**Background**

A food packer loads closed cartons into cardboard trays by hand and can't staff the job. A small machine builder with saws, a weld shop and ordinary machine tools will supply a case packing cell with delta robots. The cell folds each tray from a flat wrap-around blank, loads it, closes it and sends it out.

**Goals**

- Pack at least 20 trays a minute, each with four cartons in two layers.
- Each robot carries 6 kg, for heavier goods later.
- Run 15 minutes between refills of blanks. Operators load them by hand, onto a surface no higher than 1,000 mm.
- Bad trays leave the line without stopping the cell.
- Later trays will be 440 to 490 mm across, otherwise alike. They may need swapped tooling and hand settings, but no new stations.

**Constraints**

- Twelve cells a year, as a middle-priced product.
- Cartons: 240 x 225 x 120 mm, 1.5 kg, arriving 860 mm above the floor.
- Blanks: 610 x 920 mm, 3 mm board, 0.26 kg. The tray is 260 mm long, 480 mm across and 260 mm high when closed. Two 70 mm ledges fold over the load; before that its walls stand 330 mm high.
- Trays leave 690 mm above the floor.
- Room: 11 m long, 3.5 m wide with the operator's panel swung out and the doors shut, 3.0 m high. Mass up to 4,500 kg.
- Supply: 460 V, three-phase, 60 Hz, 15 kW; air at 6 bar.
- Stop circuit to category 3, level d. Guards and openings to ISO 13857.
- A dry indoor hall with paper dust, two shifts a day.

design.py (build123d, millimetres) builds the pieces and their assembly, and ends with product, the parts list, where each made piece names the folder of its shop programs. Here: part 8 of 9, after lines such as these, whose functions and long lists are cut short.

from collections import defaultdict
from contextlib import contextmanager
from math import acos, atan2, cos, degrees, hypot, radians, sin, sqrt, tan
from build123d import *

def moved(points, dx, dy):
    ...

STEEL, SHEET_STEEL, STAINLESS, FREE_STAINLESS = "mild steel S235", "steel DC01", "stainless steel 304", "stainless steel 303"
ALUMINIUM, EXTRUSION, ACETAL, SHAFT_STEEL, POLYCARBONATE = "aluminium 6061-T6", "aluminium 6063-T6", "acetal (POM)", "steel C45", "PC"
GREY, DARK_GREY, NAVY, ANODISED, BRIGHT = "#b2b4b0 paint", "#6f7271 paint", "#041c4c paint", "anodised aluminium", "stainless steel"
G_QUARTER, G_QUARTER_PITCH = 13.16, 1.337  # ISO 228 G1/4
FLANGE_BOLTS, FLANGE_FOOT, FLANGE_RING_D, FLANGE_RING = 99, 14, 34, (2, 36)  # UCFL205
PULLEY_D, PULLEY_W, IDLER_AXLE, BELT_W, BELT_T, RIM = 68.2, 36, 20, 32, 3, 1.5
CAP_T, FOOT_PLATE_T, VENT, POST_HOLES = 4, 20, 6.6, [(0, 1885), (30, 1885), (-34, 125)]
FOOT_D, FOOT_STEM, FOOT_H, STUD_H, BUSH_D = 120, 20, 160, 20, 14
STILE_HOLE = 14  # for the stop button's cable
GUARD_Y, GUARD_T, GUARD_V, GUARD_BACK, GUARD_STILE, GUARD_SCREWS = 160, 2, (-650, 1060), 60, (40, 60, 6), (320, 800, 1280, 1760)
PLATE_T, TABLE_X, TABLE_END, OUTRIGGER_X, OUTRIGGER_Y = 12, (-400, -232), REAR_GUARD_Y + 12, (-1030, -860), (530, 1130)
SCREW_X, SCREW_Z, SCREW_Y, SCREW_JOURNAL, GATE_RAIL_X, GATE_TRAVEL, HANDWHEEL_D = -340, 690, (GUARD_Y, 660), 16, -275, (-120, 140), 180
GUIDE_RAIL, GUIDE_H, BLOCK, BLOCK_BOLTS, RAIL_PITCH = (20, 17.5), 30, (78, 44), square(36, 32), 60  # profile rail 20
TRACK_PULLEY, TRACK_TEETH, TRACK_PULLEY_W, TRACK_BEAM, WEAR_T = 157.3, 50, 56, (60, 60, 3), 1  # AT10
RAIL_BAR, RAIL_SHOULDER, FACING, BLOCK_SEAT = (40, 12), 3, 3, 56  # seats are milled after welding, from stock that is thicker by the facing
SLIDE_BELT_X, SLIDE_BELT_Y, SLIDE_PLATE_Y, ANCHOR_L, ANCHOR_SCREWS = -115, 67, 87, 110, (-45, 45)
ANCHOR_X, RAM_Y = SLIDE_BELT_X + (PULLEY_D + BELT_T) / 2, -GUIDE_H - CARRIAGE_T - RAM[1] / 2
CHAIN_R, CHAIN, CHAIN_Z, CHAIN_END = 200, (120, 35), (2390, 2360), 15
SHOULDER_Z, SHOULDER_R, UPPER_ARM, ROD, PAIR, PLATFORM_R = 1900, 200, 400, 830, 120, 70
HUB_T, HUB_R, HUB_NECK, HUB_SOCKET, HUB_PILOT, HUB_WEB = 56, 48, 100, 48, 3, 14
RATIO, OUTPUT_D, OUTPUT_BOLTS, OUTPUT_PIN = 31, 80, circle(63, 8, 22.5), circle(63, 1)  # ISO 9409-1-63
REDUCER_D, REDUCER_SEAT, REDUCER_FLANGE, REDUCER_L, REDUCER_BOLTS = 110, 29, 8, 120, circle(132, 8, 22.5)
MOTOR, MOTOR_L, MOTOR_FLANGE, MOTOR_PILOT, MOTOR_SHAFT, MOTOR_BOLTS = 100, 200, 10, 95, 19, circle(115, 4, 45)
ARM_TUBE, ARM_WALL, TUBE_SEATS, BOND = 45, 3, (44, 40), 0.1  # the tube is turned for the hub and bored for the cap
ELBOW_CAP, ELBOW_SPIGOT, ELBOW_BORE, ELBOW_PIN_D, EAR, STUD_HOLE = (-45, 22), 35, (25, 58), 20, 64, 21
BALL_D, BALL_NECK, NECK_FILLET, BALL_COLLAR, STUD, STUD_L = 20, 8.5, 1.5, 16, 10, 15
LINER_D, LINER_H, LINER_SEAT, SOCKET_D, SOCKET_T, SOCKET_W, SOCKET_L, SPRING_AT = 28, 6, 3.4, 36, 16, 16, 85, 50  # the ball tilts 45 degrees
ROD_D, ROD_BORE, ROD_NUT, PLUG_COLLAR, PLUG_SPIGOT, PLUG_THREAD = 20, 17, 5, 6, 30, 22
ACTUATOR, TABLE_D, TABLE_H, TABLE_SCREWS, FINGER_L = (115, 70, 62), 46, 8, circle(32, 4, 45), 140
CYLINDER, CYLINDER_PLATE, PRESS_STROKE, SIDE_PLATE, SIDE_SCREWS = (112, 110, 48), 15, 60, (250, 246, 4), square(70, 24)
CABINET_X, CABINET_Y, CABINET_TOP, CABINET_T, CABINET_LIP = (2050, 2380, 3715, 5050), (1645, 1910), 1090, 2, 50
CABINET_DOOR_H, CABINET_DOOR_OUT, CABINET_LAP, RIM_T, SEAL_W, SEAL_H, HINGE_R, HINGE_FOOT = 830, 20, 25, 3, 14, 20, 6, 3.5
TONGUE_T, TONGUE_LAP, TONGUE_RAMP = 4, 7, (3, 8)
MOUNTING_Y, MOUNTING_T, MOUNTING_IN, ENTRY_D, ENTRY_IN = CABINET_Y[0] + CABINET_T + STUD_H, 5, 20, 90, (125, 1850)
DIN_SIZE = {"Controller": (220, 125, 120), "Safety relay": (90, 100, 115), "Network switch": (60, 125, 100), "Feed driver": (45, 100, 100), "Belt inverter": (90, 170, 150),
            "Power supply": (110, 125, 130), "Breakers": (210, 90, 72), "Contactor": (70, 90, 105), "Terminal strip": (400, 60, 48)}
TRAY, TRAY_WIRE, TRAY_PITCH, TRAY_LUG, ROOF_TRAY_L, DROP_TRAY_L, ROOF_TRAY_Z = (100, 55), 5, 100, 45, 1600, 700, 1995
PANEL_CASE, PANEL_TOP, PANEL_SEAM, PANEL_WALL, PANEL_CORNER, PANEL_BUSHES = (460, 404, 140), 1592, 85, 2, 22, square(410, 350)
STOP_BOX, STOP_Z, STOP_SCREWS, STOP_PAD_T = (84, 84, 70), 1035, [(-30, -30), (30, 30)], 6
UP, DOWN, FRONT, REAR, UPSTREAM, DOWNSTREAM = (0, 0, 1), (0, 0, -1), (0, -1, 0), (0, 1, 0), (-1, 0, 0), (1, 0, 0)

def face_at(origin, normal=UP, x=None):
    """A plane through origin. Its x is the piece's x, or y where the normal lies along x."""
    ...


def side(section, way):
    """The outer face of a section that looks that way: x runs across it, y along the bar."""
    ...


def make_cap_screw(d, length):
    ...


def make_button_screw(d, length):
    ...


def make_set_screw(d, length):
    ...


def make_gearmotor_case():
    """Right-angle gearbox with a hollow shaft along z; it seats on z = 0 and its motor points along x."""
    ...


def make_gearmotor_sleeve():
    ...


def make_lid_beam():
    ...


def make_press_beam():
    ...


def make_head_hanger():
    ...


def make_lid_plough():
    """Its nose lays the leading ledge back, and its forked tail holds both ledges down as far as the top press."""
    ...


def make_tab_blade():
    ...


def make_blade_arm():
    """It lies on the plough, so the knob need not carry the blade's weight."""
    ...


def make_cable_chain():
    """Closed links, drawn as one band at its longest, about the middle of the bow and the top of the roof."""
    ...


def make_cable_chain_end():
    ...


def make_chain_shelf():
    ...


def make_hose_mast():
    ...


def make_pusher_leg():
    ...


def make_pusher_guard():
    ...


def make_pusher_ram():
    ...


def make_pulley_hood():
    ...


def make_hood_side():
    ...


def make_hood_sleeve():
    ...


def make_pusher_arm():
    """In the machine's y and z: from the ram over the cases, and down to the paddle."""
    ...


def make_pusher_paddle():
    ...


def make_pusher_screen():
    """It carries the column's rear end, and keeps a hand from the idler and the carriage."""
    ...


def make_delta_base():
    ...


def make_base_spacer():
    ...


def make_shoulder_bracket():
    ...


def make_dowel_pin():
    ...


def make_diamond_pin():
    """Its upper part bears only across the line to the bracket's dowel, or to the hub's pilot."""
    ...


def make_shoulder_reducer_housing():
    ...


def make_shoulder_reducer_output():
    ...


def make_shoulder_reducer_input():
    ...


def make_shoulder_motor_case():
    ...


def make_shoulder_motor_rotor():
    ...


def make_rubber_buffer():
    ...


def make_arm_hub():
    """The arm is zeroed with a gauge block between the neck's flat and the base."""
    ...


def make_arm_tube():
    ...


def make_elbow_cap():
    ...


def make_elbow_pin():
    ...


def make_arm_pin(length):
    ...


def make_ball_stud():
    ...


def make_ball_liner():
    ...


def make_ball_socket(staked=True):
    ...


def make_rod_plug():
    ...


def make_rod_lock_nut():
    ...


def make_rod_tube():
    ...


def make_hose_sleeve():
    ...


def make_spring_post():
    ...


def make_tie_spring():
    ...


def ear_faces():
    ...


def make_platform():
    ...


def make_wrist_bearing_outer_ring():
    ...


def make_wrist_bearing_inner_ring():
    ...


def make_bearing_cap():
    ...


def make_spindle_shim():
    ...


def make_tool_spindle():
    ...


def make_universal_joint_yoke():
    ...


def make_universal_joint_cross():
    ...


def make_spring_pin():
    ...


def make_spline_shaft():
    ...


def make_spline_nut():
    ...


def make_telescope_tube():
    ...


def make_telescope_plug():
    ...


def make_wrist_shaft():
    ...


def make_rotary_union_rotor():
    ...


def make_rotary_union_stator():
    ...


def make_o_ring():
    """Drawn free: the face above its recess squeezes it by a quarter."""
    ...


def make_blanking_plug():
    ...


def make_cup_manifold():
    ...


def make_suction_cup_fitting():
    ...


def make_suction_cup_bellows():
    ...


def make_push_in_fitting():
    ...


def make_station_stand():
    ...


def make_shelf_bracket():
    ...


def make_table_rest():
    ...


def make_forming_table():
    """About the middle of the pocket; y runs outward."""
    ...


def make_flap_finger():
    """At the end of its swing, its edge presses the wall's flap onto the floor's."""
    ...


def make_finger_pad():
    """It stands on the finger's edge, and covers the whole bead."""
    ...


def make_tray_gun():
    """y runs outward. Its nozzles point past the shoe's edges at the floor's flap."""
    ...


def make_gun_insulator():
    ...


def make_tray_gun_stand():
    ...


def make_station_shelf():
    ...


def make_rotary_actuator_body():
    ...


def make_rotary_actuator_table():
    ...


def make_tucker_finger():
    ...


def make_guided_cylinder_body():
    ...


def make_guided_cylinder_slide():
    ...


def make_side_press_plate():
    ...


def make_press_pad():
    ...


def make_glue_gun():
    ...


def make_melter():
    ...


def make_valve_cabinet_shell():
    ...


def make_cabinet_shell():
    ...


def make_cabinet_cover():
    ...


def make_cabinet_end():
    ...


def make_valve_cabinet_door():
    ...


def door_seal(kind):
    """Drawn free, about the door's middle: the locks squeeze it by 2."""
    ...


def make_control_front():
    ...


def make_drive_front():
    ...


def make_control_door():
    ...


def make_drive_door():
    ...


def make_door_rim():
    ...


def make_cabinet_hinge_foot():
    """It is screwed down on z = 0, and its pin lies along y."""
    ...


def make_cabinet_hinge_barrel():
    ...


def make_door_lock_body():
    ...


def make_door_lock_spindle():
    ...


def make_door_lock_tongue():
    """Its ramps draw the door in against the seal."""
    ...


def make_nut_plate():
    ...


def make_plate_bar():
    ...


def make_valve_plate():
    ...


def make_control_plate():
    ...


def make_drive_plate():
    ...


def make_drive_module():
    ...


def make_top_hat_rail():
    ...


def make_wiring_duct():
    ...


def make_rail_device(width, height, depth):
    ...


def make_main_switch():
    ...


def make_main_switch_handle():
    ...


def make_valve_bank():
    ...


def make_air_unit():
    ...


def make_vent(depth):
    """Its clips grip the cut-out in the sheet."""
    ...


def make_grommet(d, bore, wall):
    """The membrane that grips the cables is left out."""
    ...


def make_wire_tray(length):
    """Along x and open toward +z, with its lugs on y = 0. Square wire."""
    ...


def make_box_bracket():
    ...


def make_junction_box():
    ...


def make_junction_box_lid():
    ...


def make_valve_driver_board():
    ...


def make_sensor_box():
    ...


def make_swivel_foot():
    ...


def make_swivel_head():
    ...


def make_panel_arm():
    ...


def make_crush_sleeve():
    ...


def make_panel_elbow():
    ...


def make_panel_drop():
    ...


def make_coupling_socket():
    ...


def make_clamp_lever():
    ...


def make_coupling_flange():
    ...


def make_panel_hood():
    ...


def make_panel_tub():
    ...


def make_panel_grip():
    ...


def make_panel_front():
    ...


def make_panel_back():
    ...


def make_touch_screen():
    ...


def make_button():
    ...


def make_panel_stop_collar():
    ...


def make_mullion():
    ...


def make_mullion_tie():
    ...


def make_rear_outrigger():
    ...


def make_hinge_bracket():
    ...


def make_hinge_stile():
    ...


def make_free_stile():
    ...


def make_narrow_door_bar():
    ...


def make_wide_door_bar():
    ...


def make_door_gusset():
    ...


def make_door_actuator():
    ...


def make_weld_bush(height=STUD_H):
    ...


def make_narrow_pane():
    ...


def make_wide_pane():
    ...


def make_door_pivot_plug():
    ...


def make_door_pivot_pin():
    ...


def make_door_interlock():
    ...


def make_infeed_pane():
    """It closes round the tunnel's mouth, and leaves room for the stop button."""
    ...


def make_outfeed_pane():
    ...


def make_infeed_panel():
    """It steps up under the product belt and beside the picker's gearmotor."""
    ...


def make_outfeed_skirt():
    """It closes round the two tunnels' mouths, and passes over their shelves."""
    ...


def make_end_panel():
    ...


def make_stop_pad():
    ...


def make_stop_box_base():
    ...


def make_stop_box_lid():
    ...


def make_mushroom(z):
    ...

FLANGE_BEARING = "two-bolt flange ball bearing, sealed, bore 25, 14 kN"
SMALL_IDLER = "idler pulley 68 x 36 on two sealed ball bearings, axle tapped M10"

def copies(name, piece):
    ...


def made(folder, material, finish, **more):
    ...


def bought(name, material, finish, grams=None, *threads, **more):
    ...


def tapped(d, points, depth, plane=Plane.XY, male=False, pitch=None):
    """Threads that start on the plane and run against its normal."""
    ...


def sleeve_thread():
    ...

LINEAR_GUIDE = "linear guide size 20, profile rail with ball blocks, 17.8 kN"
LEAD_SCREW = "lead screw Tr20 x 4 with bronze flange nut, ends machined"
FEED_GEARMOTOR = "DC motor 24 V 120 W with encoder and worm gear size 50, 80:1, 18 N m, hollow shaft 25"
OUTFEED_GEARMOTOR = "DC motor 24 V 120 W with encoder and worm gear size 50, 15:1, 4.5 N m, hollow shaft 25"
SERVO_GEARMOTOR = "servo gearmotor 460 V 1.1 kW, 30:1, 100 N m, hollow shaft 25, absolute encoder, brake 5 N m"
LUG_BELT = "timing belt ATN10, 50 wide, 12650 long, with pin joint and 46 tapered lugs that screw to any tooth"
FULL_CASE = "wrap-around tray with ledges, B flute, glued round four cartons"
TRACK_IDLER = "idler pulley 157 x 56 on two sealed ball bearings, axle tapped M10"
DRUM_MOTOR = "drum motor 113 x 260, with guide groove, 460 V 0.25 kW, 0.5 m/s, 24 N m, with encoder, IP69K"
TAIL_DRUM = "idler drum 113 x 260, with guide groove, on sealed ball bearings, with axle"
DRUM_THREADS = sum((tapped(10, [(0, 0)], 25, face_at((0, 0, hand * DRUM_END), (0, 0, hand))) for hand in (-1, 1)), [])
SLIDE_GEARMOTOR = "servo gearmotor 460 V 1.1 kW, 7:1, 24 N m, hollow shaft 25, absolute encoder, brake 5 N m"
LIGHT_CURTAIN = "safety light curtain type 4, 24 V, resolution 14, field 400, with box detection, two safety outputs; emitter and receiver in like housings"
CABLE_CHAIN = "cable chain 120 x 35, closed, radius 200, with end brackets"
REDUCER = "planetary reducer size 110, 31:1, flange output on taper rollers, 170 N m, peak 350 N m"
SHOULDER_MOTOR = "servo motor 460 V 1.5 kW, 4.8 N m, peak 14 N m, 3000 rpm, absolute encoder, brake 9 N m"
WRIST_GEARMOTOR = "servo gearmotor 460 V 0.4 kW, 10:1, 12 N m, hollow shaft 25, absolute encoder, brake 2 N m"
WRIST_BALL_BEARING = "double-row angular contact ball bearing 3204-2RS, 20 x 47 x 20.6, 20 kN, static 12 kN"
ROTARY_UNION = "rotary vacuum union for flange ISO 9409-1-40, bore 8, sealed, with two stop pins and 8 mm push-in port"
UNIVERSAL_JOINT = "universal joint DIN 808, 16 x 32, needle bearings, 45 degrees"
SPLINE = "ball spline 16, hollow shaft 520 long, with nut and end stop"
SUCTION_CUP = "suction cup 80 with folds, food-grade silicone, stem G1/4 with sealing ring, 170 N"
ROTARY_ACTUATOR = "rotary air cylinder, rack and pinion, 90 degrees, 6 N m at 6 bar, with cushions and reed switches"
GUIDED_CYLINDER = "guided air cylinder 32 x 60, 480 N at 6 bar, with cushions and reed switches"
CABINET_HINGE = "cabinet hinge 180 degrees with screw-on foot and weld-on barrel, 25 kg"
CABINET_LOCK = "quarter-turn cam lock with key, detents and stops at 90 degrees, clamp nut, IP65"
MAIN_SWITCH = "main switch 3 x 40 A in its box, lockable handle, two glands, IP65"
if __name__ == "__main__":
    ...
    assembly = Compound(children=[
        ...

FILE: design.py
        *copies("Lid beam", make_lid_beam()),  # Lid beam
        *copies("Press beam", make_press_beam()),  # Press beam
        *copies("Head hanger", make_head_hanger()),  # Head hanger
        *copies("Lid plough", make_lid_plough()),  # Lid plough
        *copies("Tab blade", make_tab_blade()),  # Tab blade
        *copies("Blade arm", make_blade_arm()),  # Blade arm
        *copies("Cable chain", make_cable_chain()),  # Cable chain
        *copies("Cable chain end", make_cable_chain_end()),  # Cable chain end
        *copies("Chain shelf", make_chain_shelf()),  # Chain shelf
        *copies("Hose mast", make_hose_mast()),  # Hose mast
        *copies("Pusher leg", make_pusher_leg()),  # Pusher leg
        *copies("Pusher guard", make_pusher_guard()),  # Pusher guard
        *copies("Pulley hood", make_pulley_hood()),  # Pulley hood
        *copies("Hood side", make_hood_side()),  # Hood side
        *copies("Hood sleeve", make_hood_sleeve()),  # Hood sleeve
        *copies("Pusher ram", make_pusher_ram()),  # Pusher ram
        *copies("Pusher arm", make_pusher_arm()),  # Pusher arm
        *copies("Pusher paddle", make_pusher_paddle()),  # Pusher paddle
        *copies("Pusher screen", make_pusher_screen()),  # Pusher screen
        *copies("Delta base", make_delta_base()),  # Delta base
        *copies("Base spacer", make_base_spacer()),  # Base spacer
        *copies("Shoulder bracket", make_shoulder_bracket()),  # Shoulder bracket
        *copies("Dowel pin", make_dowel_pin()),  # Dowel pin
        *copies("Diamond pin", make_diamond_pin()),  # Diamond pin
        *copies("Shoulder reducer housing", make_shoulder_reducer_housing()),  # Shoulder reducer housing
        *copies("Shoulder reducer output", make_shoulder_reducer_output()),  # Shoulder reducer output
        *copies("Shoulder reducer input", make_shoulder_reducer_input()),  # Shoulder reducer input
        *copies("Shoulder motor case", make_shoulder_motor_case()),  # Shoulder motor case
        *copies("Shoulder motor rotor", make_shoulder_motor_rotor()),  # Shoulder motor rotor
        *copies("Rubber buffer", make_rubber_buffer()),  # Rubber buffer
        *copies("Arm hub", make_arm_hub()),  # Arm hub
        *copies("Arm tube", make_arm_tube()),  # Arm tube
        *copies("Elbow cap", make_elbow_cap()),  # Elbow cap
        *copies("Elbow pin", make_elbow_pin()),  # Elbow pin
        *copies("Hub spring pin", make_arm_pin(HUB_T - 1)),  # Hub spring pin
        *copies("Elbow spring pin", make_arm_pin(ARM_TUBE)),  # Elbow spring pin
        *copies("Ball stud", make_ball_stud()),  # Ball stud
        *copies("Ball liner", make_ball_liner()),  # Ball liner
        *copies("Ball socket", make_ball_socket()),  # Ball socket
        *copies("Rod plug", make_rod_plug()),  # Rod plug
        *copies("Rod lock nut", make_rod_lock_nut()),  # Rod lock nut
        *copies("Rod tube", make_rod_tube()),  # Rod tube
        *copies("Hose sleeve", make_hose_sleeve()),  # Hose sleeve
        *copies("Spring post", make_spring_post()),  # Spring post
        *copies("Tie spring", make_tie_spring()),  # Tie spring
        *copies("Platform", make_platform()),  # Platform
        *copies("Wrist bearing outer ring", make_wrist_bearing_outer_ring()),  # Wrist bearing outer ring
        *copies("Wrist bearing inner ring", make_wrist_bearing_inner_ring()),  # Wrist bearing inner ring
        *copies("Bearing cap", make_bearing_cap()),  # Bearing cap
        *copies("Spindle shim", make_spindle_shim()),  # Spindle shim
        *copies("Tool spindle", make_tool_spindle()),  # Tool spindle
        *copies("Universal joint yoke", make_universal_joint_yoke()),  # Universal joint yoke
        *copies("Universal joint cross", make_universal_joint_cross()),  # Universal joint cross
        *copies("Spring pin", make_spring_pin()),  # Spring pin
        *copies("Spline shaft", make_spline_shaft()),  # Spline shaft
        *copies("Spline nut", make_spline_nut()),  # Spline nut
        *copies("Telescope tube", make_telescope_tube()),  # Telescope tube
        *copies("Telescope plug", make_telescope_plug()),  # Telescope plug
        *copies("Wrist shaft", make_wrist_shaft()),  # Wrist shaft
        *copies("Wrist gearmotor case", make_gearmotor_case()),  # Wrist gearmotor case
        *copies("Wrist gearmotor sleeve", make_gearmotor_sleeve()),  # Wrist gearmotor sleeve
        *copies("Rotary union rotor", make_rotary_union_rotor()),  # Rotary union rotor
        *copies("Rotary union stator", make_rotary_union_stator()),  # Rotary union stator
        *copies("Cup manifold", make_cup_manifold()),  # Cup manifold
        *copies("O-ring", make_o_ring()),  # O-ring
        *copies("Suction cup fitting", make_suction_cup_fitting()),  # Suction cup fitting
        *copies("Suction cup bellows", make_suction_cup_bellows()),  # Suction cup bellows
        *copies("Push-in fitting", make_push_in_fitting()),  # Push-in fitting
        *copies("Blanking plug", make_blanking_plug()),  # Blanking plug
        *copies("Station stand", make_station_stand()),  # Station stand
        *copies("Shelf bracket", make_shelf_bracket()),  # Shelf bracket
        *copies("Station shelf", make_station_shelf()),  # Station shelf
        *copies("Table rest", make_table_rest()),  # Table rest
        *copies("Forming table", make_forming_table()),  # Forming table
        *copies("Rotary actuator body", make_rotary_actuator_body()),  # Rotary actuator body
        *copies("Rotary actuator table", make_rotary_actuator_table()),  # Rotary actuator table
        *copies("Tucker finger", make_tucker_finger()),  # Tucker finger
        *copies("Flap finger", make_flap_finger()),  # Flap finger
        *copies("Finger pad", make_finger_pad()),  # Finger pad
        *copies("Tray gun stand", make_tray_gun_stand()),  # Tray gun stand
        *copies("Guided cylinder body", make_guided_cylinder_body()),  # Guided cylinder body
        *copies("Guided cylinder slide", make_guided_cylinder_slide()),  # Guided cylinder slide
        *copies("Side press plate", make_side_press_plate()),  # Side press plate
        *copies("Press pad", make_press_pad()),  # Press pad
        *copies("Glue gun", make_glue_gun()),  # Glue gun
        *copies("Tray gun", make_tray_gun()),  # Tray gun
        *copies("Gun insulator", make_gun_insulator()),  # Gun insulator
        *copies("Melter", make_melter()),  # Melter
        *copies("Valve cabinet shell", make_valve_cabinet_shell()),  # Valve cabinet shell
        *copies("Cabinet shell", make_cabinet_shell()),  # Cabinet shell
        *copies("Cabinet cover", make_cabinet_cover()),  # Cabinet cover
        *copies("Cabinet end", make_cabinet_end()),  # Cabinet end
        *copies("Valve cabinet door", make_valve_cabinet_door()),  # Valve cabinet door
        *copies("Control front", make_control_front()),  # Control front
        *copies("Drive front", make_drive_front()),  # Drive front
        *copies("Control door", make_control_door()),  # Control door
        *copies("Drive door", make_drive_door()),  # Drive door
        *copies("Door rim", make_door_rim()),  # Door rim
        *copies("Control door seal", door_seal("Control")),  # Control door seal
        *copies("Drive door seal", door_seal("Drive")),  # Drive door seal
        *copies("Cabinet hinge foot", make_cabinet_hinge_foot()),  # Cabinet hinge foot
        *copies("Cabinet hinge barrel", make_cabinet_hinge_barrel()),  # Cabinet hinge barrel
        *copies("Door lock body", make_door_lock_body()),  # Door lock body
        *copies("Door lock spindle", make_door_lock_spindle()),  # Door lock spindle
        *copies("Door lock tongue", make_door_lock_tongue()),  # Door lock tongue
        *copies("Nut plate", make_nut_plate()),  # Nut plate
        *copies("Plate bar", make_plate_bar()),  # Plate bar
        *copies("Valve plate", make_valve_plate()),  # Valve plate
        *copies("Control plate", make_control_plate()),  # Control plate
        *copies("Drive plate", make_drive_plate()),  # Drive plate
        *copies("Supply module", make_drive_module()),  # Supply module
        *copies("Axis module", make_drive_module()),  # Axis module
        *copies("Robot controller", make_drive_module()),  # Robot controller
        *copies("Top-hat rail", make_top_hat_rail()),  # Top-hat rail
        *copies("Wiring duct", make_wiring_duct()),  # Wiring duct
        *copies("Controller", make_rail_device(*DIN_SIZE["Controller"])),  # Controller
        *copies("Safety relay", make_rail_device(*DIN_SIZE["Safety relay"])),  # Safety relay
        *copies("Network switch", make_rail_device(*DIN_SIZE["Network switch"])),  # Network switch
        *copies("Feed driver", make_rail_device(*DIN_SIZE["Feed driver"])),  # Feed driver
        *copies("Belt inverter", make_rail_device(*DIN_SIZE["Belt inverter"])),  # Belt inverter
        *copies("Power supply", make_rail_device(*DIN_SIZE["Power supply"])),  # Power supply
        *copies("Breakers", make_rail_device(*DIN_SIZE["Breakers"])),  # Breakers
        *copies("Contactor", make_rail_device(*DIN_SIZE["Contactor"])),  # Contactor
        *copies("Terminal strip", make_rail_device(*DIN_SIZE["Terminal strip"])),  # Terminal strip
        *copies("Main switch", make_main_switch()),  # Main switch
        *copies("Main switch handle", make_main_switch_handle()),  # Main switch handle
        *copies("Valve bank", make_valve_bank()),  # Valve bank
        *copies("Air unit", make_air_unit()),  # Air unit
        *copies("Filter fan", make_vent(60)),  # Filter fan
        *copies("Outlet filter", make_vent(18)),  # Outlet filter
        *copies("Small grommet", make_grommet(STILE_HOLE, 8, GUARD_STILE[2])),  # Small grommet
        *copies("Entry grommet", make_grommet(ENTRY_D, ENTRY_D - 12, CABINET_T)),  # Entry grommet
        *copies("Roof tray", make_wire_tray(ROOF_TRAY_L)),  # Roof tray
        *copies("Drop tray", make_wire_tray(DROP_TRAY_L)),  # Drop tray
        *copies("Box bracket", make_box_bracket()),  # Box bracket
        *copies("Junction box", make_junction_box()),  # Junction box
        *copies("Junction box lid", make_junction_box_lid()),  # Junction box lid
        *copies("Valve driver board", make_valve_driver_board()),  # Valve driver board
        *copies("Sensor box", make_sensor_box()),  # Sensor box
        *copies("Swivel foot", make_swivel_foot()),  # Swivel foot
        *copies("Swivel head", make_swivel_head()),  # Swivel head
        *copies("Panel arm", make_panel_arm()),  # Panel arm
        *copies("Crush sleeve", make_crush_sleeve()),  # Crush sleeve
        *copies("Panel elbow", make_panel_elbow()),  # Panel elbow
        *copies("Panel drop", make_panel_drop()),  # Panel drop
        *copies("Coupling socket", make_coupling_socket()),  # Coupling socket
        *copies("Clamp lever", make_clamp_lever()),  # Clamp lever
        *copies("Coupling flange", make_coupling_flange()),  # Coupling flange
        *copies("Panel hood", make_panel_hood()),  # Panel hood
        *copies("Panel tub", make_panel_tub()),  # Panel tub
        *copies("Panel grip", make_panel_grip()),  # Panel grip
        *copies("Panel front", make_panel_front()),  # Panel front
        *copies("Panel back", make_panel_back()),  # Panel back
        *copies("Long weld bush", make_weld_bush(PANEL_CASE[2] - 2 * PANEL_WALL)),  # Long weld bush
        *copies("Touch screen", make_touch_screen()),  # Touch screen
        *copies("White button", make_button()),  # White button
        *copies("Black button", make_button()),  # Black button
        *copies("Panel stop collar", make_panel_stop_collar()),  # Panel stop collar
        *copies("Panel stop button", make_mushroom(3)),  # Panel stop button
        *copies("Mullion", make_mullion()),  # Mullion
        *copies("Mullion tie", make_mullion_tie()),  # Mullion tie
        *copies("Rear outrigger", make_rear_outrigger()),  # Rear outrigger
        *copies("Hinge bracket", make_hinge_bracket()),  # Hinge bracket
        *copies("Hinge stile", make_hinge_stile()),  # Hinge stile
        *copies("Free stile", make_free_stile()),  # Free stile
        *copies("Narrow door bar", make_narrow_door_bar()),  # Narrow door bar
        *copies("Wide door bar", make_wide_door_bar()),  # Wide door bar
        *copies("Door gusset", make_door_gusset()),  # Door gusset
        *copies("Weld bush", make_weld_bush()),  # Weld bush
        *copies("Narrow pane", make_narrow_pane()),  # Narrow pane
        *copies("Wide pane", make_wide_pane()),  # Wide pane
        *copies("Door pivot plug", make_door_pivot_plug()),  # Door pivot plug
        *copies("Door pivot pin", make_door_pivot_pin()),  # Door pivot pin
        *copies("Door interlock", make_door_interlock()),  # Door interlock
        *copies("Door actuator", make_door_actuator()),  # Door actuator
        *copies("Infeed pane", make_infeed_pane()),  # Infeed pane
        *copies("Outfeed pane", make_outfeed_pane()),  # Outfeed pane
        *copies("Infeed panel", make_infeed_panel()),  # Infeed panel
        *copies("Outfeed skirt", make_outfeed_skirt()),  # Outfeed skirt
        *copies("End panel", make_end_panel()),  # End panel
        *copies("Stop pad", make_stop_pad()),  # Stop pad
        *copies("Stop box base", make_stop_box_base()),  # Stop box base
        *copies("Stop box lid", make_stop_box_lid()),  # Stop box lid
        *copies("Stop box button", make_mushroom(STOP_BOX[2])),  # Stop box button
        *copies("Button screw M4x10, thread lock", make_button_screw(4, 10)),  # Button screw M4x10, thread lock
        *copies("Button screw M4x16", make_button_screw(4, 16)),  # Button screw M4x16
        *copies("Button screw M5x12, thread lock", make_button_screw(5, 12)),  # Button screw M5x12, thread lock
        *copies("Button screw M6x12", make_button_screw(6, 12)),  # Button screw M6x12
        *copies("Button screw M6x16, thread lock", make_button_screw(6, 16)),  # Button screw M6x16, thread lock
        *copies("Button screw M6x60", make_button_screw(6, 60)),  # Button screw M6x60
        *copies("Button screw M8x12", make_button_screw(8, 12)),  # Button screw M8x12
        *copies("Button screw M8x20", make_button_screw(8, 20)),  # Button screw M8x20
        *copies("Button screw M10x20", make_button_screw(10, 20)),  # Button screw M10x20
        *copies("Button screw M10x30", make_button_screw(10, 30)),  # Button screw M10x30
        *copies("Cap screw M3x8", make_cap_screw(3, 8)),  # Cap screw M3x8
        *copies("Cap screw M5x18, thread lock", make_cap_screw(5, 18)),  # Cap screw M5x18, thread lock
        *copies("Cap screw M5x40", make_cap_screw(5, 40)),  # Cap screw M5x40
        *copies("Cap screw M6x25, thread lock", make_cap_screw(6, 25)),  # Cap screw M6x25, thread lock
        *copies("Cap screw M6x40, thread lock", make_cap_screw(6, 40)),  # Cap screw M6x40, thread lock
        *copies("Cap screw M6x70", make_cap_screw(6, 70)),  # Cap screw M6x70
        *copies("Cap screw M6x100, thread lock", make_cap_screw(6, 100)),  # Cap screw M6x100, thread lock
        *copies("Cap screw M8x25", make_cap_screw(8, 25)),  # Cap screw M8x25
        *copies("Cap screw M8x120", make_cap_screw(8, 120)),  # Cap screw M8x120
        *copies("Cap screw M10x40", make_cap_screw(10, 40)),  # Cap screw M10x40
        *copies("Cap screw M10x65, thread lock", make_cap_screw(10, 65)),  # Cap screw M10x65, thread lock
        *copies("Cap screw M12x25", make_cap_screw(12, 25)),  # Cap screw M12x25
        *copies("Cap screw M12x30", make_cap_screw(12, 30)),  # Cap screw M12x30
        *copies("Cap screw M16x140", make_cap_screw(16, 140)),  # Cap screw M16x140
        *copies("Set screw M6x6, thread lock", make_set_screw(6, 6)),  # Set screw M6x6, thread lock
        *copies("Set screw M6x25, thread lock", make_set_screw(6, 25)),  # Set screw M6x25, thread lock
    ])

    # Supply: 3 x 460 V, 60 Hz, 32 A, by the black cable to the main switch on the last rear post, and on to the breakers; air at 6 bar to the air unit.
    # 460 V, 25 A, through both contactors in series: the supply module (650 V link, 16 kW) and, behind 4 A, the belt inverter.
    # 460 V, 10 A: the melter, which heats its four hoses and guns and fires them at the controller's word. 460 V, 6 A: the power supply.
    # 24 V, 40 A, through the fused terminals: controller, safety relay, network switch, robot controller, the modules' logic and brakes, the fan and, behind 4 A, the valve driver board.
    #   Touch screen and sensor boxes take their 24 V by their own cables.
    # 24 V, 20 A, through the fourth poles of both contactors in series: the two feed drivers.
    # Axis modules 1 to 4: three shoulders and the wrist of each robot. 5: former and picker. 6: lid folder and top press. 7: reject pusher and case track.
    #   One cable to each motor carries its three phases, earth, brake and encoder; a module gives 18 A at the peak, and a motor takes 12 A at most.
    # Belt inverter: drum motor and its encoder. Feed drivers: the magazine's and the outfeed's motor and encoder. Valve driver board: the eight coils of the valve bank.
    # Valves: 1 picker cups, 2 and 3 robot cups, 4 and 5 front and rear flap tuckers, 6 and 7 side presses, 8 lid tucker. The melter's pump has its air from behind the dump valve.
    # Sensor box 1, on the controller's fieldbus: the eyes at the gate and the former, and the flap tuckers' reed switches. Box 2: both carton eyes, both eyes past the press, and the side presses' switches.
    #   The lid tucker's switches and the reject lane's eye: controller.
    # The four stop buttons, both chains of door interlocks and both light curtains, which take their 24 V from it, go to the safety relay on two channels.
    #   It drops both contactors, and with them every motor; it drops torque, both channels of the dump valve and the guns' enable; and the brakes close.
    # Earth: from the supply to the terminal strip, and on to the control and drive plates, their doors and the frame's stud. The second cable chain is empty
    product = {
        "name": "Wrap-around case packer with two delta robots",
        "yearly": 12,
        "pieces": {
            "Parallel key": bought("parallel key DIN 6885 A 8 x 7 x 28", "steel", "bright steel", 11),
            "Flange bearing housing": bought(FLANGE_BEARING, "cast iron", DARK_GREY, 535),
            "Flange bearing inner ring": bought(FLANGE_BEARING, "bearing steel", "bright steel", 86, tapped(6, [(0, 31.5)], 4.5, side((FLANGE_RING_D, FLANGE_RING_D), REAR))),
            "Small pulley": bought("timing pulley AT10, 22 teeth, bore 25 with keyway", "aluminium", ANODISED, 280, tapped(6, [(0, 0)], 18, side((PULLEY_D - 7, PULLEY_D - 7), REAR))),
            "Small idler wheel": bought(SMALL_IDLER, "aluminium", ANODISED, 340),
            "Small idler axle": bought(SMALL_IDLER, "steel", "bright steel", 70, tapped(10, [(0, 0)], PULLEY_W + 4, Plane.XY.offset(PULLEY_W / 2 + 2))),
            "Blue knob": bought("star knob 40 with M8 x 14 stud", "PA6", "#1f4fd0 plastic", 25, tapped(8, [(0, 0)], 14, male=True)),
            "Washer M8": bought("ISO7089 M8", "stainless steel", BRIGHT),
            "Washer M10": bought("ISO7089 M10", "stainless steel", BRIGHT),
            "Flanged screw M6x16": bought("flanged button screw ISO 7380-2 M6 x 16", "stainless steel", BRIGHT, 5, tapped(6, [(0, 0)], 16, male=True)),
            "Post": made("post", STEEL, GREY),
            "Post cap": made("post_cap", STEEL, GREY),
            "Foot plate": made("foot_plate", STEEL, GREY, threads=tapped(FOOT_STEM, [(0, 0)], FOOT_PLATE_T, Plane.XY.offset(FOOT_PLATE_T))),
            "Forming bay beam": made("forming_bay_beam", STEEL, GREY),
            "Loading bay beam": made("loading_bay_beam", STEEL, GREY),
            "Closing bay beam": made("closing_bay_beam", STEEL, GREY),
            "Cross beam": made("cross_beam", STEEL, GREY),
            "Slim cross beam": made("slim_cross_beam", STEEL, GREY),
            "Knee brace": made("knee_brace", STEEL, GREY),
            "Floor brace": made("floor_brace", STEEL, GREY),
            "Levelling foot": bought("levelling foot M20 x 130, stainless base 120, 2000 kg", "stainless steel", BRIGHT, 1100, tapped(FOOT_STEM, [(0, 0)], FOOT_H - 40, Plane.XY.offset(FOOT_H), True)),
            "Foot nut": bought("ISO4035 M20", "stainless steel", BRIGHT),
            "Bridge beam": made("bridge_beam", STEEL, GREY),
            "Bridge end": made("bridge_end", STEEL, GREY),
            "Duct stand": made("duct_stand", STEEL, GREY),
            "Bridge cover": made("bridge_cover", STEEL, GREY),
            "Robot mount": made("robot_mount", STEEL, GREY),
            "Wrist motor pad": made("wrist_motor_pad", STEEL, GREY),
            "Corner strip": made("corner_strip", SHEET_STEEL, NAVY),
            "Top panel": made("top_panel", STEEL, GREY),
            "Top finger": made("top_finger", STEEL, GREY),
            "Guard stile": made("guard_stile", STEEL, GREY),
            "Stile gusset": made("stile_gusset", STEEL, GREY),
            "Leaning guard": made("leaning_guard", SHEET_STEEL, GREY),
            "Guard hatch": made("guard_hatch", STAINLESS, BRIGHT),
            "Hatch cleat": made("hatch_cleat", STAINLESS, BRIGHT),
            "Guard post": made("guard_post", STEEL, GREY),
            "Guard rail": made("guard_rail", STEEL, GREY),
            "Guard floor": made("guard_floor", SHEET_STEEL, GREY),
            "Top pane": made("top_pane", POLYCARBONATE, "clear"),
            "Rear guard": made("rear_guard", STEEL, GREY),
            "Rear guard floor": made("rear_guard_floor", STEEL, GREY),
            "Feed bulkhead": made("feed_bulkhead", STEEL, GREY),
            "Nut M6": bought("ISO4032 M6", "stainless steel", BRIGHT),
            "Nut M10": bought("ISO4032 M10", "stainless steel", BRIGHT),
            "Bracket post": made("bracket_post", STEEL, GREY),
            "Bracket arm": made("bracket_arm", STEEL, GREY),
            "Bracket strut": made("bracket_strut", STEEL, GREY),
            "Bearing cheek": made("bearing_cheek", STEEL, GREY),
            "Gate table": made("gate_table", STEEL, GREY),
            "Outrigger": made("outrigger", STEEL, GREY),
            "Gate rib": made("gate_rib", STEEL, GREY),
            "Foot base": made("foot_base", STEEL, GREY),
            "Screw support": made("screw_support", STEEL, GREY),
            "Screw bush": bought("flanged bronze bush 16 x 20 x 12", "bronze", "bronze", 18),
            "Lead screw": bought(LEAD_SCREW, "steel", "bright steel", 1300, tapped(20, [(0, 0)], SCREW_Y[1] - SCREW_Y[0] - PLATE_T - 3, Plane.XY.offset(SCREW_Y[1] - 2.5), True, 4)),
            "Lead screw nut": bought(LEAD_SCREW, "bronze", "bronze", 190, tapped(20, [(0, 0)], 34, Plane.XY.offset(10), pitch=4)),
            "Thrust collar": bought("clamp collar 16 x 34 x 13, slit, with its screw, 5 kN", "stainless steel", BRIGHT, 65),
            "Handwheel": bought("three-spoke handwheel 180 with handle, bore 16", "PA6-GF30", "black plastic", 420),
            "Gate rail": bought(LINEAR_GUIDE, "bearing steel", "ground steel", 860),
            "Guide block": bought(LINEAR_GUIDE, "bearing steel", "ground steel", 300, tapped(5, BLOCK_BOLTS, 7, Plane.XY.offset(GUIDE_H))),
            "Gate slide": made("gate_slide", STEEL, GREY),
            "Nut hanger": made("nut_hanger", ALUMINIUM, ANODISED),
            "Upright foot": made("upright_foot", STEEL, GREY),
            "Gate upright": made("gate_upright", EXTRUSION, ANODISED),
            "Outer upright": made("outer_upright", EXTRUSION, ANODISED),
            "Slot nut": bought("T-slot nut M8, 19 wide", "steel", "zinc steel", 16, tapped(8, [(0, 0)], 9, Plane.XY.offset(-1))),
            "Rail clamp": made("rail_clamp", STAINLESS, BRIGHT),
            "Long guide rail": made("long_guide_rail", STAINLESS, BRIGHT),
            "Top guide rail": made("top_guide_rail", STAINLESS, BRIGHT),
            "Near guide rail": made("near_guide_rail", STAINLESS, BRIGHT),
            "Rail spacer": made("rail_spacer", STAINLESS, BRIGHT),
            "Gate finger": made("gate_finger", STAINLESS, BRIGHT),
            "Format stop": made("format_stop", STAINLESS, BRIGHT),
            "Feed beam": made("feed_beam", EXTRUSION, ANODISED),
            "Nose plate": made("nose_plate", ALUMINIUM, "#d9dadb anodised aluminium"),
            "Feed support": made("feed_support", STEEL, GREY),
            "Feed drive plate": made("feed_drive_plate", STEEL, GREY),
            "Pulley cover": made("pulley_cover", ALUMINIUM, ANODISED),
            "Beam clamp": made("beam_clamp", ALUMINIUM, ANODISED),
            "Feed shaft": made("feed_shaft", SHAFT_STEEL, "blackened steel"),
            "Feed gearmotor case": bought(FEED_GEARMOTOR, "aluminium", "#44565e paint", 5200),

            "Feed gearmotor sleeve": bought(FEED_GEARMOTOR, "steel", "bright steel", 450, sleeve_thread()),
            "Feed belt": bought("timing belt AT10, 32 wide, 2840 long, grip backing", "rubber", "#2b2b2d rubber", 400),
            "Blank": bought("die-cut blank, B flute", "card", "#a05c22 paint", 260, prop=True),
            "Picker shaft": made("picker_shaft", SHAFT_STEEL, "blackened steel"),
            "Picker arm": made("picker_arm", STEEL, GREY),
            "Picker hub": made("picker_hub", STEEL, GREY),
            "Picker pad": made("picker_pad", STEEL, GREY),
            "Horn arm": made("horn_arm", STAINLESS, BRIGHT),
            "Trailing horn": made("trailing_horn", STAINLESS, BRIGHT),
            "Leading horn": made("leading_horn", STAINLESS, BRIGHT),
            "Horn foot": made("horn_foot", STAINLESS, BRIGHT),
            "Horn bracket": made("horn_bracket", STEEL, GREY),
            "Servo gearmotor case": bought(SERVO_GEARMOTOR, "aluminium", "#44565e paint", 7200),
            "Servo gearmotor sleeve": bought(SERVO_GEARMOTOR, "steel", "bright steel", 700, sleeve_thread()),
            "Torque arm": made("torque_arm", STEEL, GREY),
            "Torque post": made("torque_post", SHAFT_STEEL, "blackened steel"),
            "Torque bush": bought("rubber-metal bush 10 x 25 x 12, 3 kN", "steel", "black rubber", 22),
            "Track leg": made("track_leg", STEEL, GREY),
            "Track bearer": made("track_bearer", STEEL, GREY),
            "Track beam": made("track_beam", STEEL, GREY),
            "Wear strip": bought("self-adhesive wear tape, nylon 50 x 1, cut to length", "PA6", "#2f7d4a plastic", 280),
            "Side bar": made("side_bar", STEEL, GREY),
            "Tail plate": made("tail_plate", STEEL, GREY),
            "Head plate": made("head_plate", STEEL, GREY),
            "Head shaft": made("head_shaft", SHAFT_STEEL, "blackened steel"),
            "Track pulley": bought("timing pulley AT10, 50 teeth, bore 25 with keyway", "aluminium", ANODISED, 2600, tapped(6, [(0, 0)], 62, side((TRACK_PULLEY - 7, TRACK_PULLEY - 7), REAR))),
            "Track idler wheel": bought(TRACK_IDLER, "aluminium", ANODISED, 2600),
            "Track idler axle": bought(TRACK_IDLER, "steel", "bright steel", 110, tapped(10, [(0, 0)], TRACK_BEAM[0], Plane.XY.offset(TRACK_BEAM[0] / 2))),
            "Lug belt": bought(LUG_BELT, "rubber", "#c9cbc8 rubber", 2600),
            "Lug row": bought(LUG_BELT, "rubber", "#c9cbc8 rubber", 2400),
            "Deck plate": made("deck_plate", STEEL, "#d4d5d1 paint"),
            "Short deck plate": made("short_deck_plate", STEEL, "#d4d5d1 paint"),
            "Reject tray": made("reject_tray", STEEL, "#d4d5d1 paint"),
            "Guide stand": made("guide_stand", STEEL, GREY),
            "Guide arm": made("guide_arm", STAINLESS, BRIGHT),
            "Front guide": made("front_guide", STAINLESS, "#d9dadb stainless steel"),
            "Rear guide": made("rear_guide", STAINLESS, "#d9dadb stainless steel"),
            "Forming shoe": made("forming_shoe", STEEL, "#d4d5d1 paint"),
            "Outfeed skid": made("outfeed_skid", STEEL, GREY),
            "Skid leg": made("skid_leg", STEEL, GREY),
            "Skid strip": bought("self-adhesive wear strip, nylon 40 x 3, cut to length", "PA6", "#2f7d4a plastic", 75),
            "Eye post": made("eye_post", STEEL, GREY),
            "Eye arm": made("eye_arm", STAINLESS, BRIGHT),
            "Eye stand": made("eye_stand", STEEL, GREY),
            "Photo eye": bought("photoelectric sensor 24 V, background suppression to 1 m, PNP, M8 plug", "ABS", "#1f4fd0 plastic", 20),
            "Open case": bought("wrap-around case, B flute, open", "card", "#a05c22 paint", 260, prop=True),
            "Closed case": bought(FULL_CASE, "card", "#a05c22 paint", 260, prop=True),
            "Carton": bought("carton of goods, 1.5 kg", "card", "#2468dc paint", 1500, prop=True),
            "Packed load": bought(FULL_CASE, "card", "#2468dc paint", 6000, prop=True),
            "Conveyor side": made("conveyor_side", STAINLESS, BRIGHT),
            "Drum plate": made("drum_plate", STAINLESS, BRIGHT),
            "Lane pad": made("lane_pad", STAINLESS, BRIGHT),
            "Lane guide": made("lane_guide", STAINLESS, BRIGHT),
            "Carton stop": made("carton_stop", STAINLESS, BRIGHT),
            "Dead plate": made("dead_plate", STAINLESS, BRIGHT),
            "Conveyor bed": made("conveyor_bed", STAINLESS, BRIGHT),
            "Conveyor foot": made("conveyor_foot", STAINLESS, BRIGHT),
            "Drum motor axle": bought(DRUM_MOTOR, "steel", "bright steel", 6500, DRUM_THREADS),
            "Drum motor shell": bought(DRUM_MOTOR, "stainless steel", BRIGHT, 4300),
            "Tail drum axle": bought(TAIL_DRUM, "steel", "bright steel", 2500, DRUM_THREADS),
            "Tail drum shell": bought(TAIL_DRUM, "stainless steel", BRIGHT, 3200),
            "Product belt": bought("food-grade belt 250 x 2, 7280 long, with guide profile K6 and plastic lacing", "rubber", "#2a55b8 rubber", 3900),
            "Infeed hoop": made("infeed_hoop", STAINLESS, BRIGHT),
            "Infeed tunnel wall": made("infeed_tunnel_wall", POLYCARBONATE, "clear"),
            "Infeed tunnel roof": made("infeed_tunnel_roof", POLYCARBONATE, "clear"),
            "Outfeed tunnel wall": made("outfeed_tunnel_wall", POLYCARBONATE, "clear"),
            "Outfeed tunnel roof": made("outfeed_tunnel_roof", POLYCARBONATE, "clear"),
            "Outfeed hoop": made("outfeed_hoop", STEEL, GREY),
            "Outfeed tray": made("outfeed_tray", STEEL, GREY),
            "Roller lane": bought("gravity roller conveyor 600 x 1840, rollers 30 on ball bearings at 75, with feet, side guides and end stop", "steel", "zinc steel", 17000),
            "Light curtain": bought(LIGHT_CURTAIN, "aluminium", "#e8c818 paint", 400),
            "Outfeed spine": made("outfeed_spine", STEEL, GREY),
            "Outfeed leg": made("outfeed_leg", STEEL, GREY),
            "Outfeed sole": made("outfeed_sole", STEEL, GREY),
            "Outfeed shelf": made("outfeed_shelf", STEEL, GREY),
            "Outfeed foot beam": made("outfeed_foot_beam", STEEL, GREY),
            "Outfeed gearmotor case": bought(OUTFEED_GEARMOTOR, "aluminium", "#44565e paint", 5200),
            "Outfeed gearmotor sleeve": bought(OUTFEED_GEARMOTOR, "steel", "bright steel", 450, sleeve_thread()),
            "Former column": made("former_column", STEEL, GREY),
            "Slide rail bar": made("slide_rail_bar", STEEL, GREY),
            "Closer column": made("closer_column", STEEL, GREY),
            "Closer rail bar": made("closer_rail_bar", STEEL, GREY),
            "Pusher column": made("pusher_column", STEEL, GREY),
            "Slide rail": bought(LINEAR_GUIDE, "bearing steel", "ground steel", 2750),
            "Closer rail": bought(LINEAR_GUIDE, "bearing steel", "ground steel", 1100),
            "Former belt": bought("timing belt AT10, 32 wide, 2800 long", "rubber", "#2b2b2d rubber", 395),
            "Closer belt": bought("timing belt AT10, 32 wide, 1390 long", "rubber", "#2b2b2d rubber", 195),
            "Pusher belt": bought("timing belt AT10, 32 wide, 3880 long", "rubber", "#2b2b2d rubber", 545),
            "Slide motor plate": made("slide_motor_plate", STEEL, GREY),
            "Slide idler plate": made("slide_idler_plate", STEEL, GREY),
            "Buffer plate": made("buffer_plate", STEEL, GREY),
            "Buffer striker": made("buffer_striker", STEEL, GREY),
            "Slide buffer": bought("elastomer end-stop buffer 34 x 30 with M6 screw, stroke 14, 85 J in an emergency stop", "TPE", "black rubber", 24, tapped(6, [(0, 0)], 10, male=True)),
            "Pulley shaft": made("pulley_shaft", SHAFT_STEEL, "blackened steel"),
            "Carriage": made("carriage", STEEL, GREY),
            "Pusher carriage": made("pusher_carriage", STEEL, GREY),
            "Belt anchor": bought("belt clamp AT10 x 32, toothed plate and foot", "aluminium", ANODISED, 790, tapped(6, [(ANCHOR_X, z) for z in ANCHOR_SCREWS], 15, face_at((0, FACING - GUIDE_H, 0), FRONT))),
            "Slide gearmotor case": bought(SLIDE_GEARMOTOR, "aluminium", "#44565e paint", 7000),
            "Slide gearmotor sleeve": bought(SLIDE_GEARMOTOR, "steel", "bright steel", 700, sleeve_thread()),
            "Former arm": made("former_arm", STEEL, GREY),
            "Former stub": made("former_stub", STEEL, GREY),
            "Former post": made("former_post", STEEL, GREY),
            "Mandrel flange": made("mandrel_flange", STEEL, GREY),
            "Mandrel plate": made("mandrel_plate", STAINLESS, BRIGHT),
            "Mandrel side": made("mandrel_side", STAINLESS, BRIGHT),
            "Press plate": made("press_plate", STEEL, DARK_GREY),
            "Closer beam": made("closer_beam", STEEL, GREY),
            "Closer ram": made("closer_ram", STEEL, GREY),
            "Lid beam": made("lid_beam", STEEL, GREY),
            "Press beam": made("press_beam", STEEL, GREY),
            "Head hanger": made("head_hanger", STEEL, GREY),
            "Lid plough": made("lid_plough", STEEL, "#3a3c3d paint"),
            "Tab blade": made("tab_blade", STAINLESS, BRIGHT),
            "Blade arm": made("blade_arm", STAINLESS, BRIGHT),
            "Cable chain": bought(CABLE_CHAIN, "PA6-GF30", "black plastic", 2200),
            "Cable chain end": bought(CABLE_CHAIN, "PA6-GF30", "black plastic", 130, tapped(6, [(y, -25) for y in (-15, 15)], CHAIN_END - 1, face_at((0, 0, 0), DOWNSTREAM))),
            "Chain shelf": made("chain_shelf", STEEL, GREY),
            "Hose mast": made("hose_mast", STEEL, GREY),
            "Pusher leg": made("pusher_leg", STEEL, GREY),
            "Pusher guard": made("pusher_guard", SHEET_STEEL, GREY),
            "Pulley hood": made("pulley_hood", SHEET_STEEL, GREY),
            "Hood side": made("hood_side", SHEET_STEEL, GREY),
            "Hood sleeve": made("hood_sleeve", STEEL, GREY),
            "Pusher ram": made("pusher_ram", STEEL, GREY),
            "Pusher arm": made("pusher_arm", STEEL, GREY),
            "Pusher paddle": made("pusher_paddle", STEEL, GREY),
            "Pusher screen": made("pusher_screen", STEEL, GREY),
            "Delta base": made("delta_base", ALUMINIUM, DARK_GREY),
            "Base spacer": made("base_spacer", ALUMINIUM, ANODISED),
            "Shoulder bracket": made("shoulder_bracket", ALUMINIUM, DARK_GREY),
            "Dowel pin": bought("ISO2338 8x28", "steel", "bright steel"),
            "Diamond pin": bought("relieved locating pin 6 p6 x 20, hardened and ground", "steel", "bright steel", 3),
            "Shoulder reducer housing": bought(REDUCER, "steel", DARK_GREY, 4200, tapped(8, MOTOR_BOLTS, 18, face_at((0, 0, -REDUCER_L), DOWN))),
            "Shoulder reducer output": bought(REDUCER, "steel", "bright steel", 1500, tapped(6, OUTPUT_BOLTS, 14)),
            "Shoulder reducer input": bought(REDUCER, "steel", "bright steel", 400),
            "Shoulder motor case": bought(SHOULDER_MOTOR, "aluminium", "#4a5257 paint", 5200),
            "Shoulder motor rotor": bought(SHOULDER_MOTOR, "steel", "bright steel", 1700),
            "Rubber buffer": bought("rubber buffer 25 x 20, M6 stud", "rubber", "black rubber", 18, tapped(6, [(0, 0)], 10, male=True)),
            "Arm hub": made("arm_hub", ALUMINIUM, ANODISED),
            "Arm tube": made("arm_tube", ALUMINIUM, ANODISED),
            "Elbow cap": made("elbow_cap", ALUMINIUM, ANODISED),
            "Elbow pin": made("elbow_pin", FREE_STAINLESS, BRIGHT, threads=tapped(STUD, [(0, 0)], STUD_HOLE, Plane.XY.offset(EAR / 2)) + tapped(STUD, [(0, 0)], STUD_HOLE, face_at((0, 0, -EAR / 2), DOWN))),
            "Hub spring pin": bought("spring pin ISO 8752 5 x 55", "stainless spring steel", BRIGHT, 5),
            "Elbow spring pin": bought("spring pin ISO 8752 5 x 45", "stainless spring steel", BRIGHT, 4),
            "Ball stud": made("ball_stud", FREE_STAINLESS, "polished stainless steel", threads=tapped(STUD, [(0, 0)], STUD_L, Plane.XY.offset((EAR - PAIR) / 2), True)),
            "Ball liner": made("ball_liner", ACETAL, "white plastic"),
            "Ball socket": made("ball_socket", ALUMINIUM, ANODISED, threads=tapped(STUD, [(0, 0)], 20, face_at((SOCKET_L, 0, 0), DOWNSTREAM)), set=True),
            "Rod plug": made("rod_plug", ALUMINIUM, ANODISED, threads=tapped(STUD, [(0, 0)], PLUG_THREAD, Plane.XY.offset(-PLUG_COLLAR - 4), True)),
            "Rod lock nut": bought("ISO4035 M10", "stainless steel", BRIGHT),
            "Rod tube": bought("carbon fibre tube 20 x 17, 230 GPa, cut to 630", "carbon fibre", "black plastic", 86),
            "Hose sleeve": bought("corrugated hose sleeve 40, with clip ends", "PA6", "black plastic", 70),
            "Spring post": bought("spring post M4 with eye", "stainless steel", BRIGHT, 2, tapped(4, [(0, 0)], 10, male=True)),
            "Tie spring": bought("extension spring 1.2 x 10, free length 62, 0.7 N/mm, with loops", "stainless spring steel", "blackened steel", 14, flexible=True),
            "Platform": made("platform", ALUMINIUM, ANODISED, threads=[thread for face in ear_faces() for thread in tapped(STUD, [(0, 0)], STUD_HOLE, face)]),
            "Wrist bearing outer ring": bought(WRIST_BALL_BEARING, "bearing steel", "bright steel", 105),
            "Wrist bearing inner ring": bought(WRIST_BALL_BEARING, "bearing steel", "bright steel", 55),
            "Bearing cap": made("bearing_cap", STAINLESS, BRIGHT),
            "Spindle shim": bought("spacer ring 20 x 28 x 3", "steel", "bright steel", 7),
            "Tool spindle": made("tool_spindle", FREE_STAINLESS, BRIGHT),
            "Universal joint yoke": bought(UNIVERSAL_JOINT, "steel", "bright steel", 90),
            "Universal joint cross": bought(UNIVERSAL_JOINT, "steel", "bright steel", 30),
            "Spring pin": bought("spring pin ISO 8752 5 x 32", "spring steel", "blackened steel", 3),
            "Spline shaft": bought(SPLINE, "steel", "bright steel", 520),
            "Spline nut": bought(SPLINE, "steel", "bright steel", 130),
            "Telescope tube": bought("carbon fibre tube 30 x 26, cut to 493", "carbon fibre", "black plastic", 135),
            "Telescope plug": made("telescope_plug", ALUMINIUM, ANODISED),
            "Wrist shaft": made("wrist_shaft", SHAFT_STEEL, "blackened steel"),
            "Wrist gearmotor case": bought(WRIST_GEARMOTOR, "aluminium", "#44565e paint", 5600),
            "Wrist gearmotor sleeve": bought(WRIST_GEARMOTOR, "steel", "bright steel", 700, sleeve_thread()),
            "Rotary union rotor": bought(ROTARY_UNION, "aluminium", ANODISED, 300),
            "Rotary union stator": bought(ROTARY_UNION, "aluminium", "black anodised aluminium", 180),
            "Cup manifold": made("cup_manifold", ALUMINIUM, ANODISED),
            "O-ring": bought("O-ring 9 x 2, NBR 70", "rubber", "black rubber", 0.2),
            "Suction cup fitting": bought(SUCTION_CUP, "brass", "nickel", 26, tapped(G_QUARTER, [(0, 0)], 7, Plane.XY.offset(7), True, G_QUARTER_PITCH)),
            "Suction cup bellows": bought(SUCTION_CUP, "silicone rubber", "#b9bcbb rubber", 40, flexible=True),
            "Push-in fitting": bought("push-in fitting G1/4 with sealing ring, 8 mm tube", "brass", "nickel", 20, tapped(G_QUARTER, [(0, 0)], 7, male=True, pitch=G_QUARTER_PITCH)),
            "Blanking plug": bought("screw plug G1/4 with sealing ring", "brass", "nickel", 11, tapped(G_QUARTER, [(0, 0)], 7, male=True, pitch=G_QUARTER_PITCH)),
            "Station stand": made("station_stand", STEEL, GREY),
            "Shelf bracket": made("shelf_bracket", STEEL, GREY),
            "Station shelf": made("station_shelf", STEEL, GREY),
            "Table rest": made("table_rest", STEEL, GREY),
            "Forming table": made("forming_table", STEEL, "#d4d5d1 paint"),
            "Rotary actuator body": bought(ROTARY_ACTUATOR, "aluminium", "black anodised aluminium", 1150),
            "Rotary actuator table": bought(ROTARY_ACTUATOR, "steel", "bright steel", 300, tapped(5, TABLE_SCREWS, TABLE_H, Plane.XY.offset(ACTUATOR[2] + TABLE_H + 0.2))),
            "Tucker finger": made("tucker_finger", STAINLESS, BRIGHT),
            "Flap finger": made("flap_finger", STAINLESS, BRIGHT),
            "Finger pad": made("finger_pad", STAINLESS, BRIGHT),
            "Tray gun stand": made("tray_gun_stand", STEEL, "#d4d5d1 paint"),
            "Guided cylinder body": bought(GUIDED_CYLINDER, "aluminium", ANODISED, 1400),
            "Guided cylinder slide": bought(GUIDED_CYLINDER, "steel", "bright steel", 900, tapped(6, moved(SIDE_SCREWS, 0, -CYLINDER[2] / 2), CYLINDER_PLATE, face_at((0, CYLINDER[1] / 2 + CYLINDER_PLATE, 0), REAR))),
            "Side press plate": made("side_press_plate", STAINLESS, BRIGHT),
            "Press pad": bought("self-adhesive silicone sheet 4 mm, cut to shape", "silicone rubber", "#b9bcbb rubber", 280),
            "Glue gun": bought("hot-melt gun 230 V 120 W with thermostat and thermal fuse, 24 V valve, one nozzle", "aluminium", DARK_GREY, 1400),
            "Tray gun": bought("hot-melt gun 230 V 200 W with thermostat and thermal fuse, 24 V valve, two nozzles at 90 degrees", "aluminium", DARK_GREY, 800),
            "Gun insulator": bought("insulating plate for a hot-melt gun, 104 x 44 x 10, glass laminate for 230 C, 0.3 W/mK", "glass laminate", "#cfc8a8 plastic", 85),
            "Melter": bought("hot-melt unit 4 litre, 460 V 3 kW with thermostat and thermal fuse, air-driven piston pump that relieves when vented, four hoses", "aluminium", "#33507a paint", 42000),
            "Valve cabinet shell": made("valve_cabinet_shell", SHEET_STEEL, GREY),
            "Cabinet shell": made("cabinet_shell", SHEET_STEEL, GREY),
            "Cabinet cover": made("cabinet_cover", SHEET_STEEL, GREY),
            "Cabinet end": made("cabinet_end", SHEET_STEEL, GREY),
            "Valve cabinet door": made("valve_cabinet_door", SHEET_STEEL, GREY),
            "Control front": made("control_front", SHEET_STEEL, GREY),
            "Drive front": made("drive_front", SHEET_STEEL, GREY),
            "Control door": made("control_door", SHEET_STEEL, GREY),
            "Drive door": made("drive_door", SHEET_STEEL, GREY),
            "Door rim": made("door_rim", SHEET_STEEL, GREY),
            "Control door seal": bought("self-adhesive EPDM bulb seal 14 x 20, cut to 3800", "rubber EPDM", "black rubber", 420),
            "Drive door seal": bought("self-adhesive EPDM bulb seal 14 x 20, cut to 3000", "rubber EPDM", "black rubber", 330),
            "Cabinet hinge foot": bought(CABINET_HINGE, "steel", "zinc steel", 115),
            "Cabinet hinge barrel": bought(CABINET_HINGE, "steel", GREY, 22),
            "Door lock body": bought(CABINET_LOCK, "zinc", "nickel", 50),
            "Door lock spindle": bought(CABINET_LOCK, "zinc", "nickel", 20, tapped(5, [(0, 0)], 14, face_at((0, 0, -CABINET_DOOR_OUT - CABINET_T - TONGUE_T), DOWN))),
            "Door lock tongue": bought("tongue 32 x 4 with lead-in ramps for a quarter-turn lock, square hole 8", "steel", "zinc steel", 25),
            "Nut plate": made("nut_plate", STEEL, GREY),
            "Plate bar": made("plate_bar", STEEL, GREY),
            "Valve plate": made("valve_plate", STEEL, "zinc steel"),
            "Control plate": made("control_plate", STEEL, "zinc steel"),
            "Drive plate": made("drive_plate", STEEL, "zinc steel"),
            "Supply module": bought("servo supply module 3 x 460 V, 16 kW, 650 V link, with filter and brake resistor", "aluminium", "#3c4146 paint", 4200),
            "Axis module": bought("servo drive module 650 V, two axes 6 A, peak 18 A, safe torque off, brake outputs 24 V 2 A", "aluminium", "#3c4146 paint", 3400),
            "Robot controller": bought("robot controller 24 V 60 W for two deltas with belt tracking", "aluminium", "#8d9296 paint", 2800),
            "Top-hat rail": bought("mounting rail EN 60715, 35 x 7.5", "steel", "zinc steel", 350),
            "Wiring duct": bought("wiring duct 60 x 60", "PVC", "#8d9296 plastic", 600),
            "Controller": bought("PLC 24 V 25 W with 64 inputs, 32 outputs and fieldbus master, rail clip", "PC-ABS", "#3c4146 plastic", 1500),
            "Safety relay": bought("safety controller 24 V 6 W, category 3 level d, 20 two-channel inputs, rail clip", "PC-ABS", "#e8c818 plastic", 450),
            "Network switch": bought("network switch 24 V 5 W, eight ports, rail clip", "PC-ABS", "#3c4146 plastic", 400),
            "Feed driver": bought("DC drive 24 V 10 A with encoder input and enable, rail clip", "PC-ABS", "#2f7d4a plastic", 200),
            "Belt inverter": bought("inverter 3 x 460 V 0.37 kW with safe torque off, rail clip", "PC-ABS", "#3c4146 plastic", 1200),
            "Power supply": bought("power supply 3 x 460 V to 24 V 40 A, rail clip", "aluminium", ANODISED, 1500),
            "Breakers": bought("three-pole circuit breakers 25 A, 10 A, 6 A and 4 A, rail clip", "PA6", "white plastic", 900),
            "Contactor": bought("safety contactor 4 x 32 A, coil 24 V, with mirror contact, rail clip", "PA6", "#8d9296 plastic", 640),
            "Terminal strip": bought("terminal strip 4 mm2, 60 ways with earth and with fuses in the 24 V ways, each on its rail clip", "PA6", "#8d9296 plastic", 700),
            "Main switch": bought(MAIN_SWITCH, "PC", "#8d9296 plastic", 620),
            "Main switch handle": bought(MAIN_SWITCH, "PA6", "#dc1e14 plastic", 40),
            "Valve bank": bought("valve bank 24 V, eight solenoid valves 2 W, three vacuum ejectors with switches", "aluminium", ANODISED, 2600),
            "Air unit": bought("air service unit G1/2 with filter, regulator 6 bar and 24 V two-channel dump valve, monitored, category 3", "aluminium", ANODISED, 1700),
            "Filter fan": bought("filter fan 24 V 12 W, 100 m3/h, clip fixing, IP54", "ABS", "#b2b4b0 plastic", 550),
            "Outlet filter": bought("outlet filter 150, clip fixing, IP54", "ABS", "#b2b4b0 plastic", 160),
            "Small grommet": bought("grommet for a 14 hole", "rubber EPDM", "#8d9296 rubber", 2),
            "Entry grommet": bought("membrane grommet for a 90 hole", "rubber EPDM", "#8d9296 rubber", 30),
            "Roof tray": bought("wire tray 100 x 55, 1600 long, with two lugs", "stainless steel", BRIGHT, 2000),
            "Drop tray": bought("wire tray 100 x 55, 700 long, with two lugs", "stainless steel", BRIGHT, 900),
            "Box bracket": made("box_bracket", STEEL, GREY),
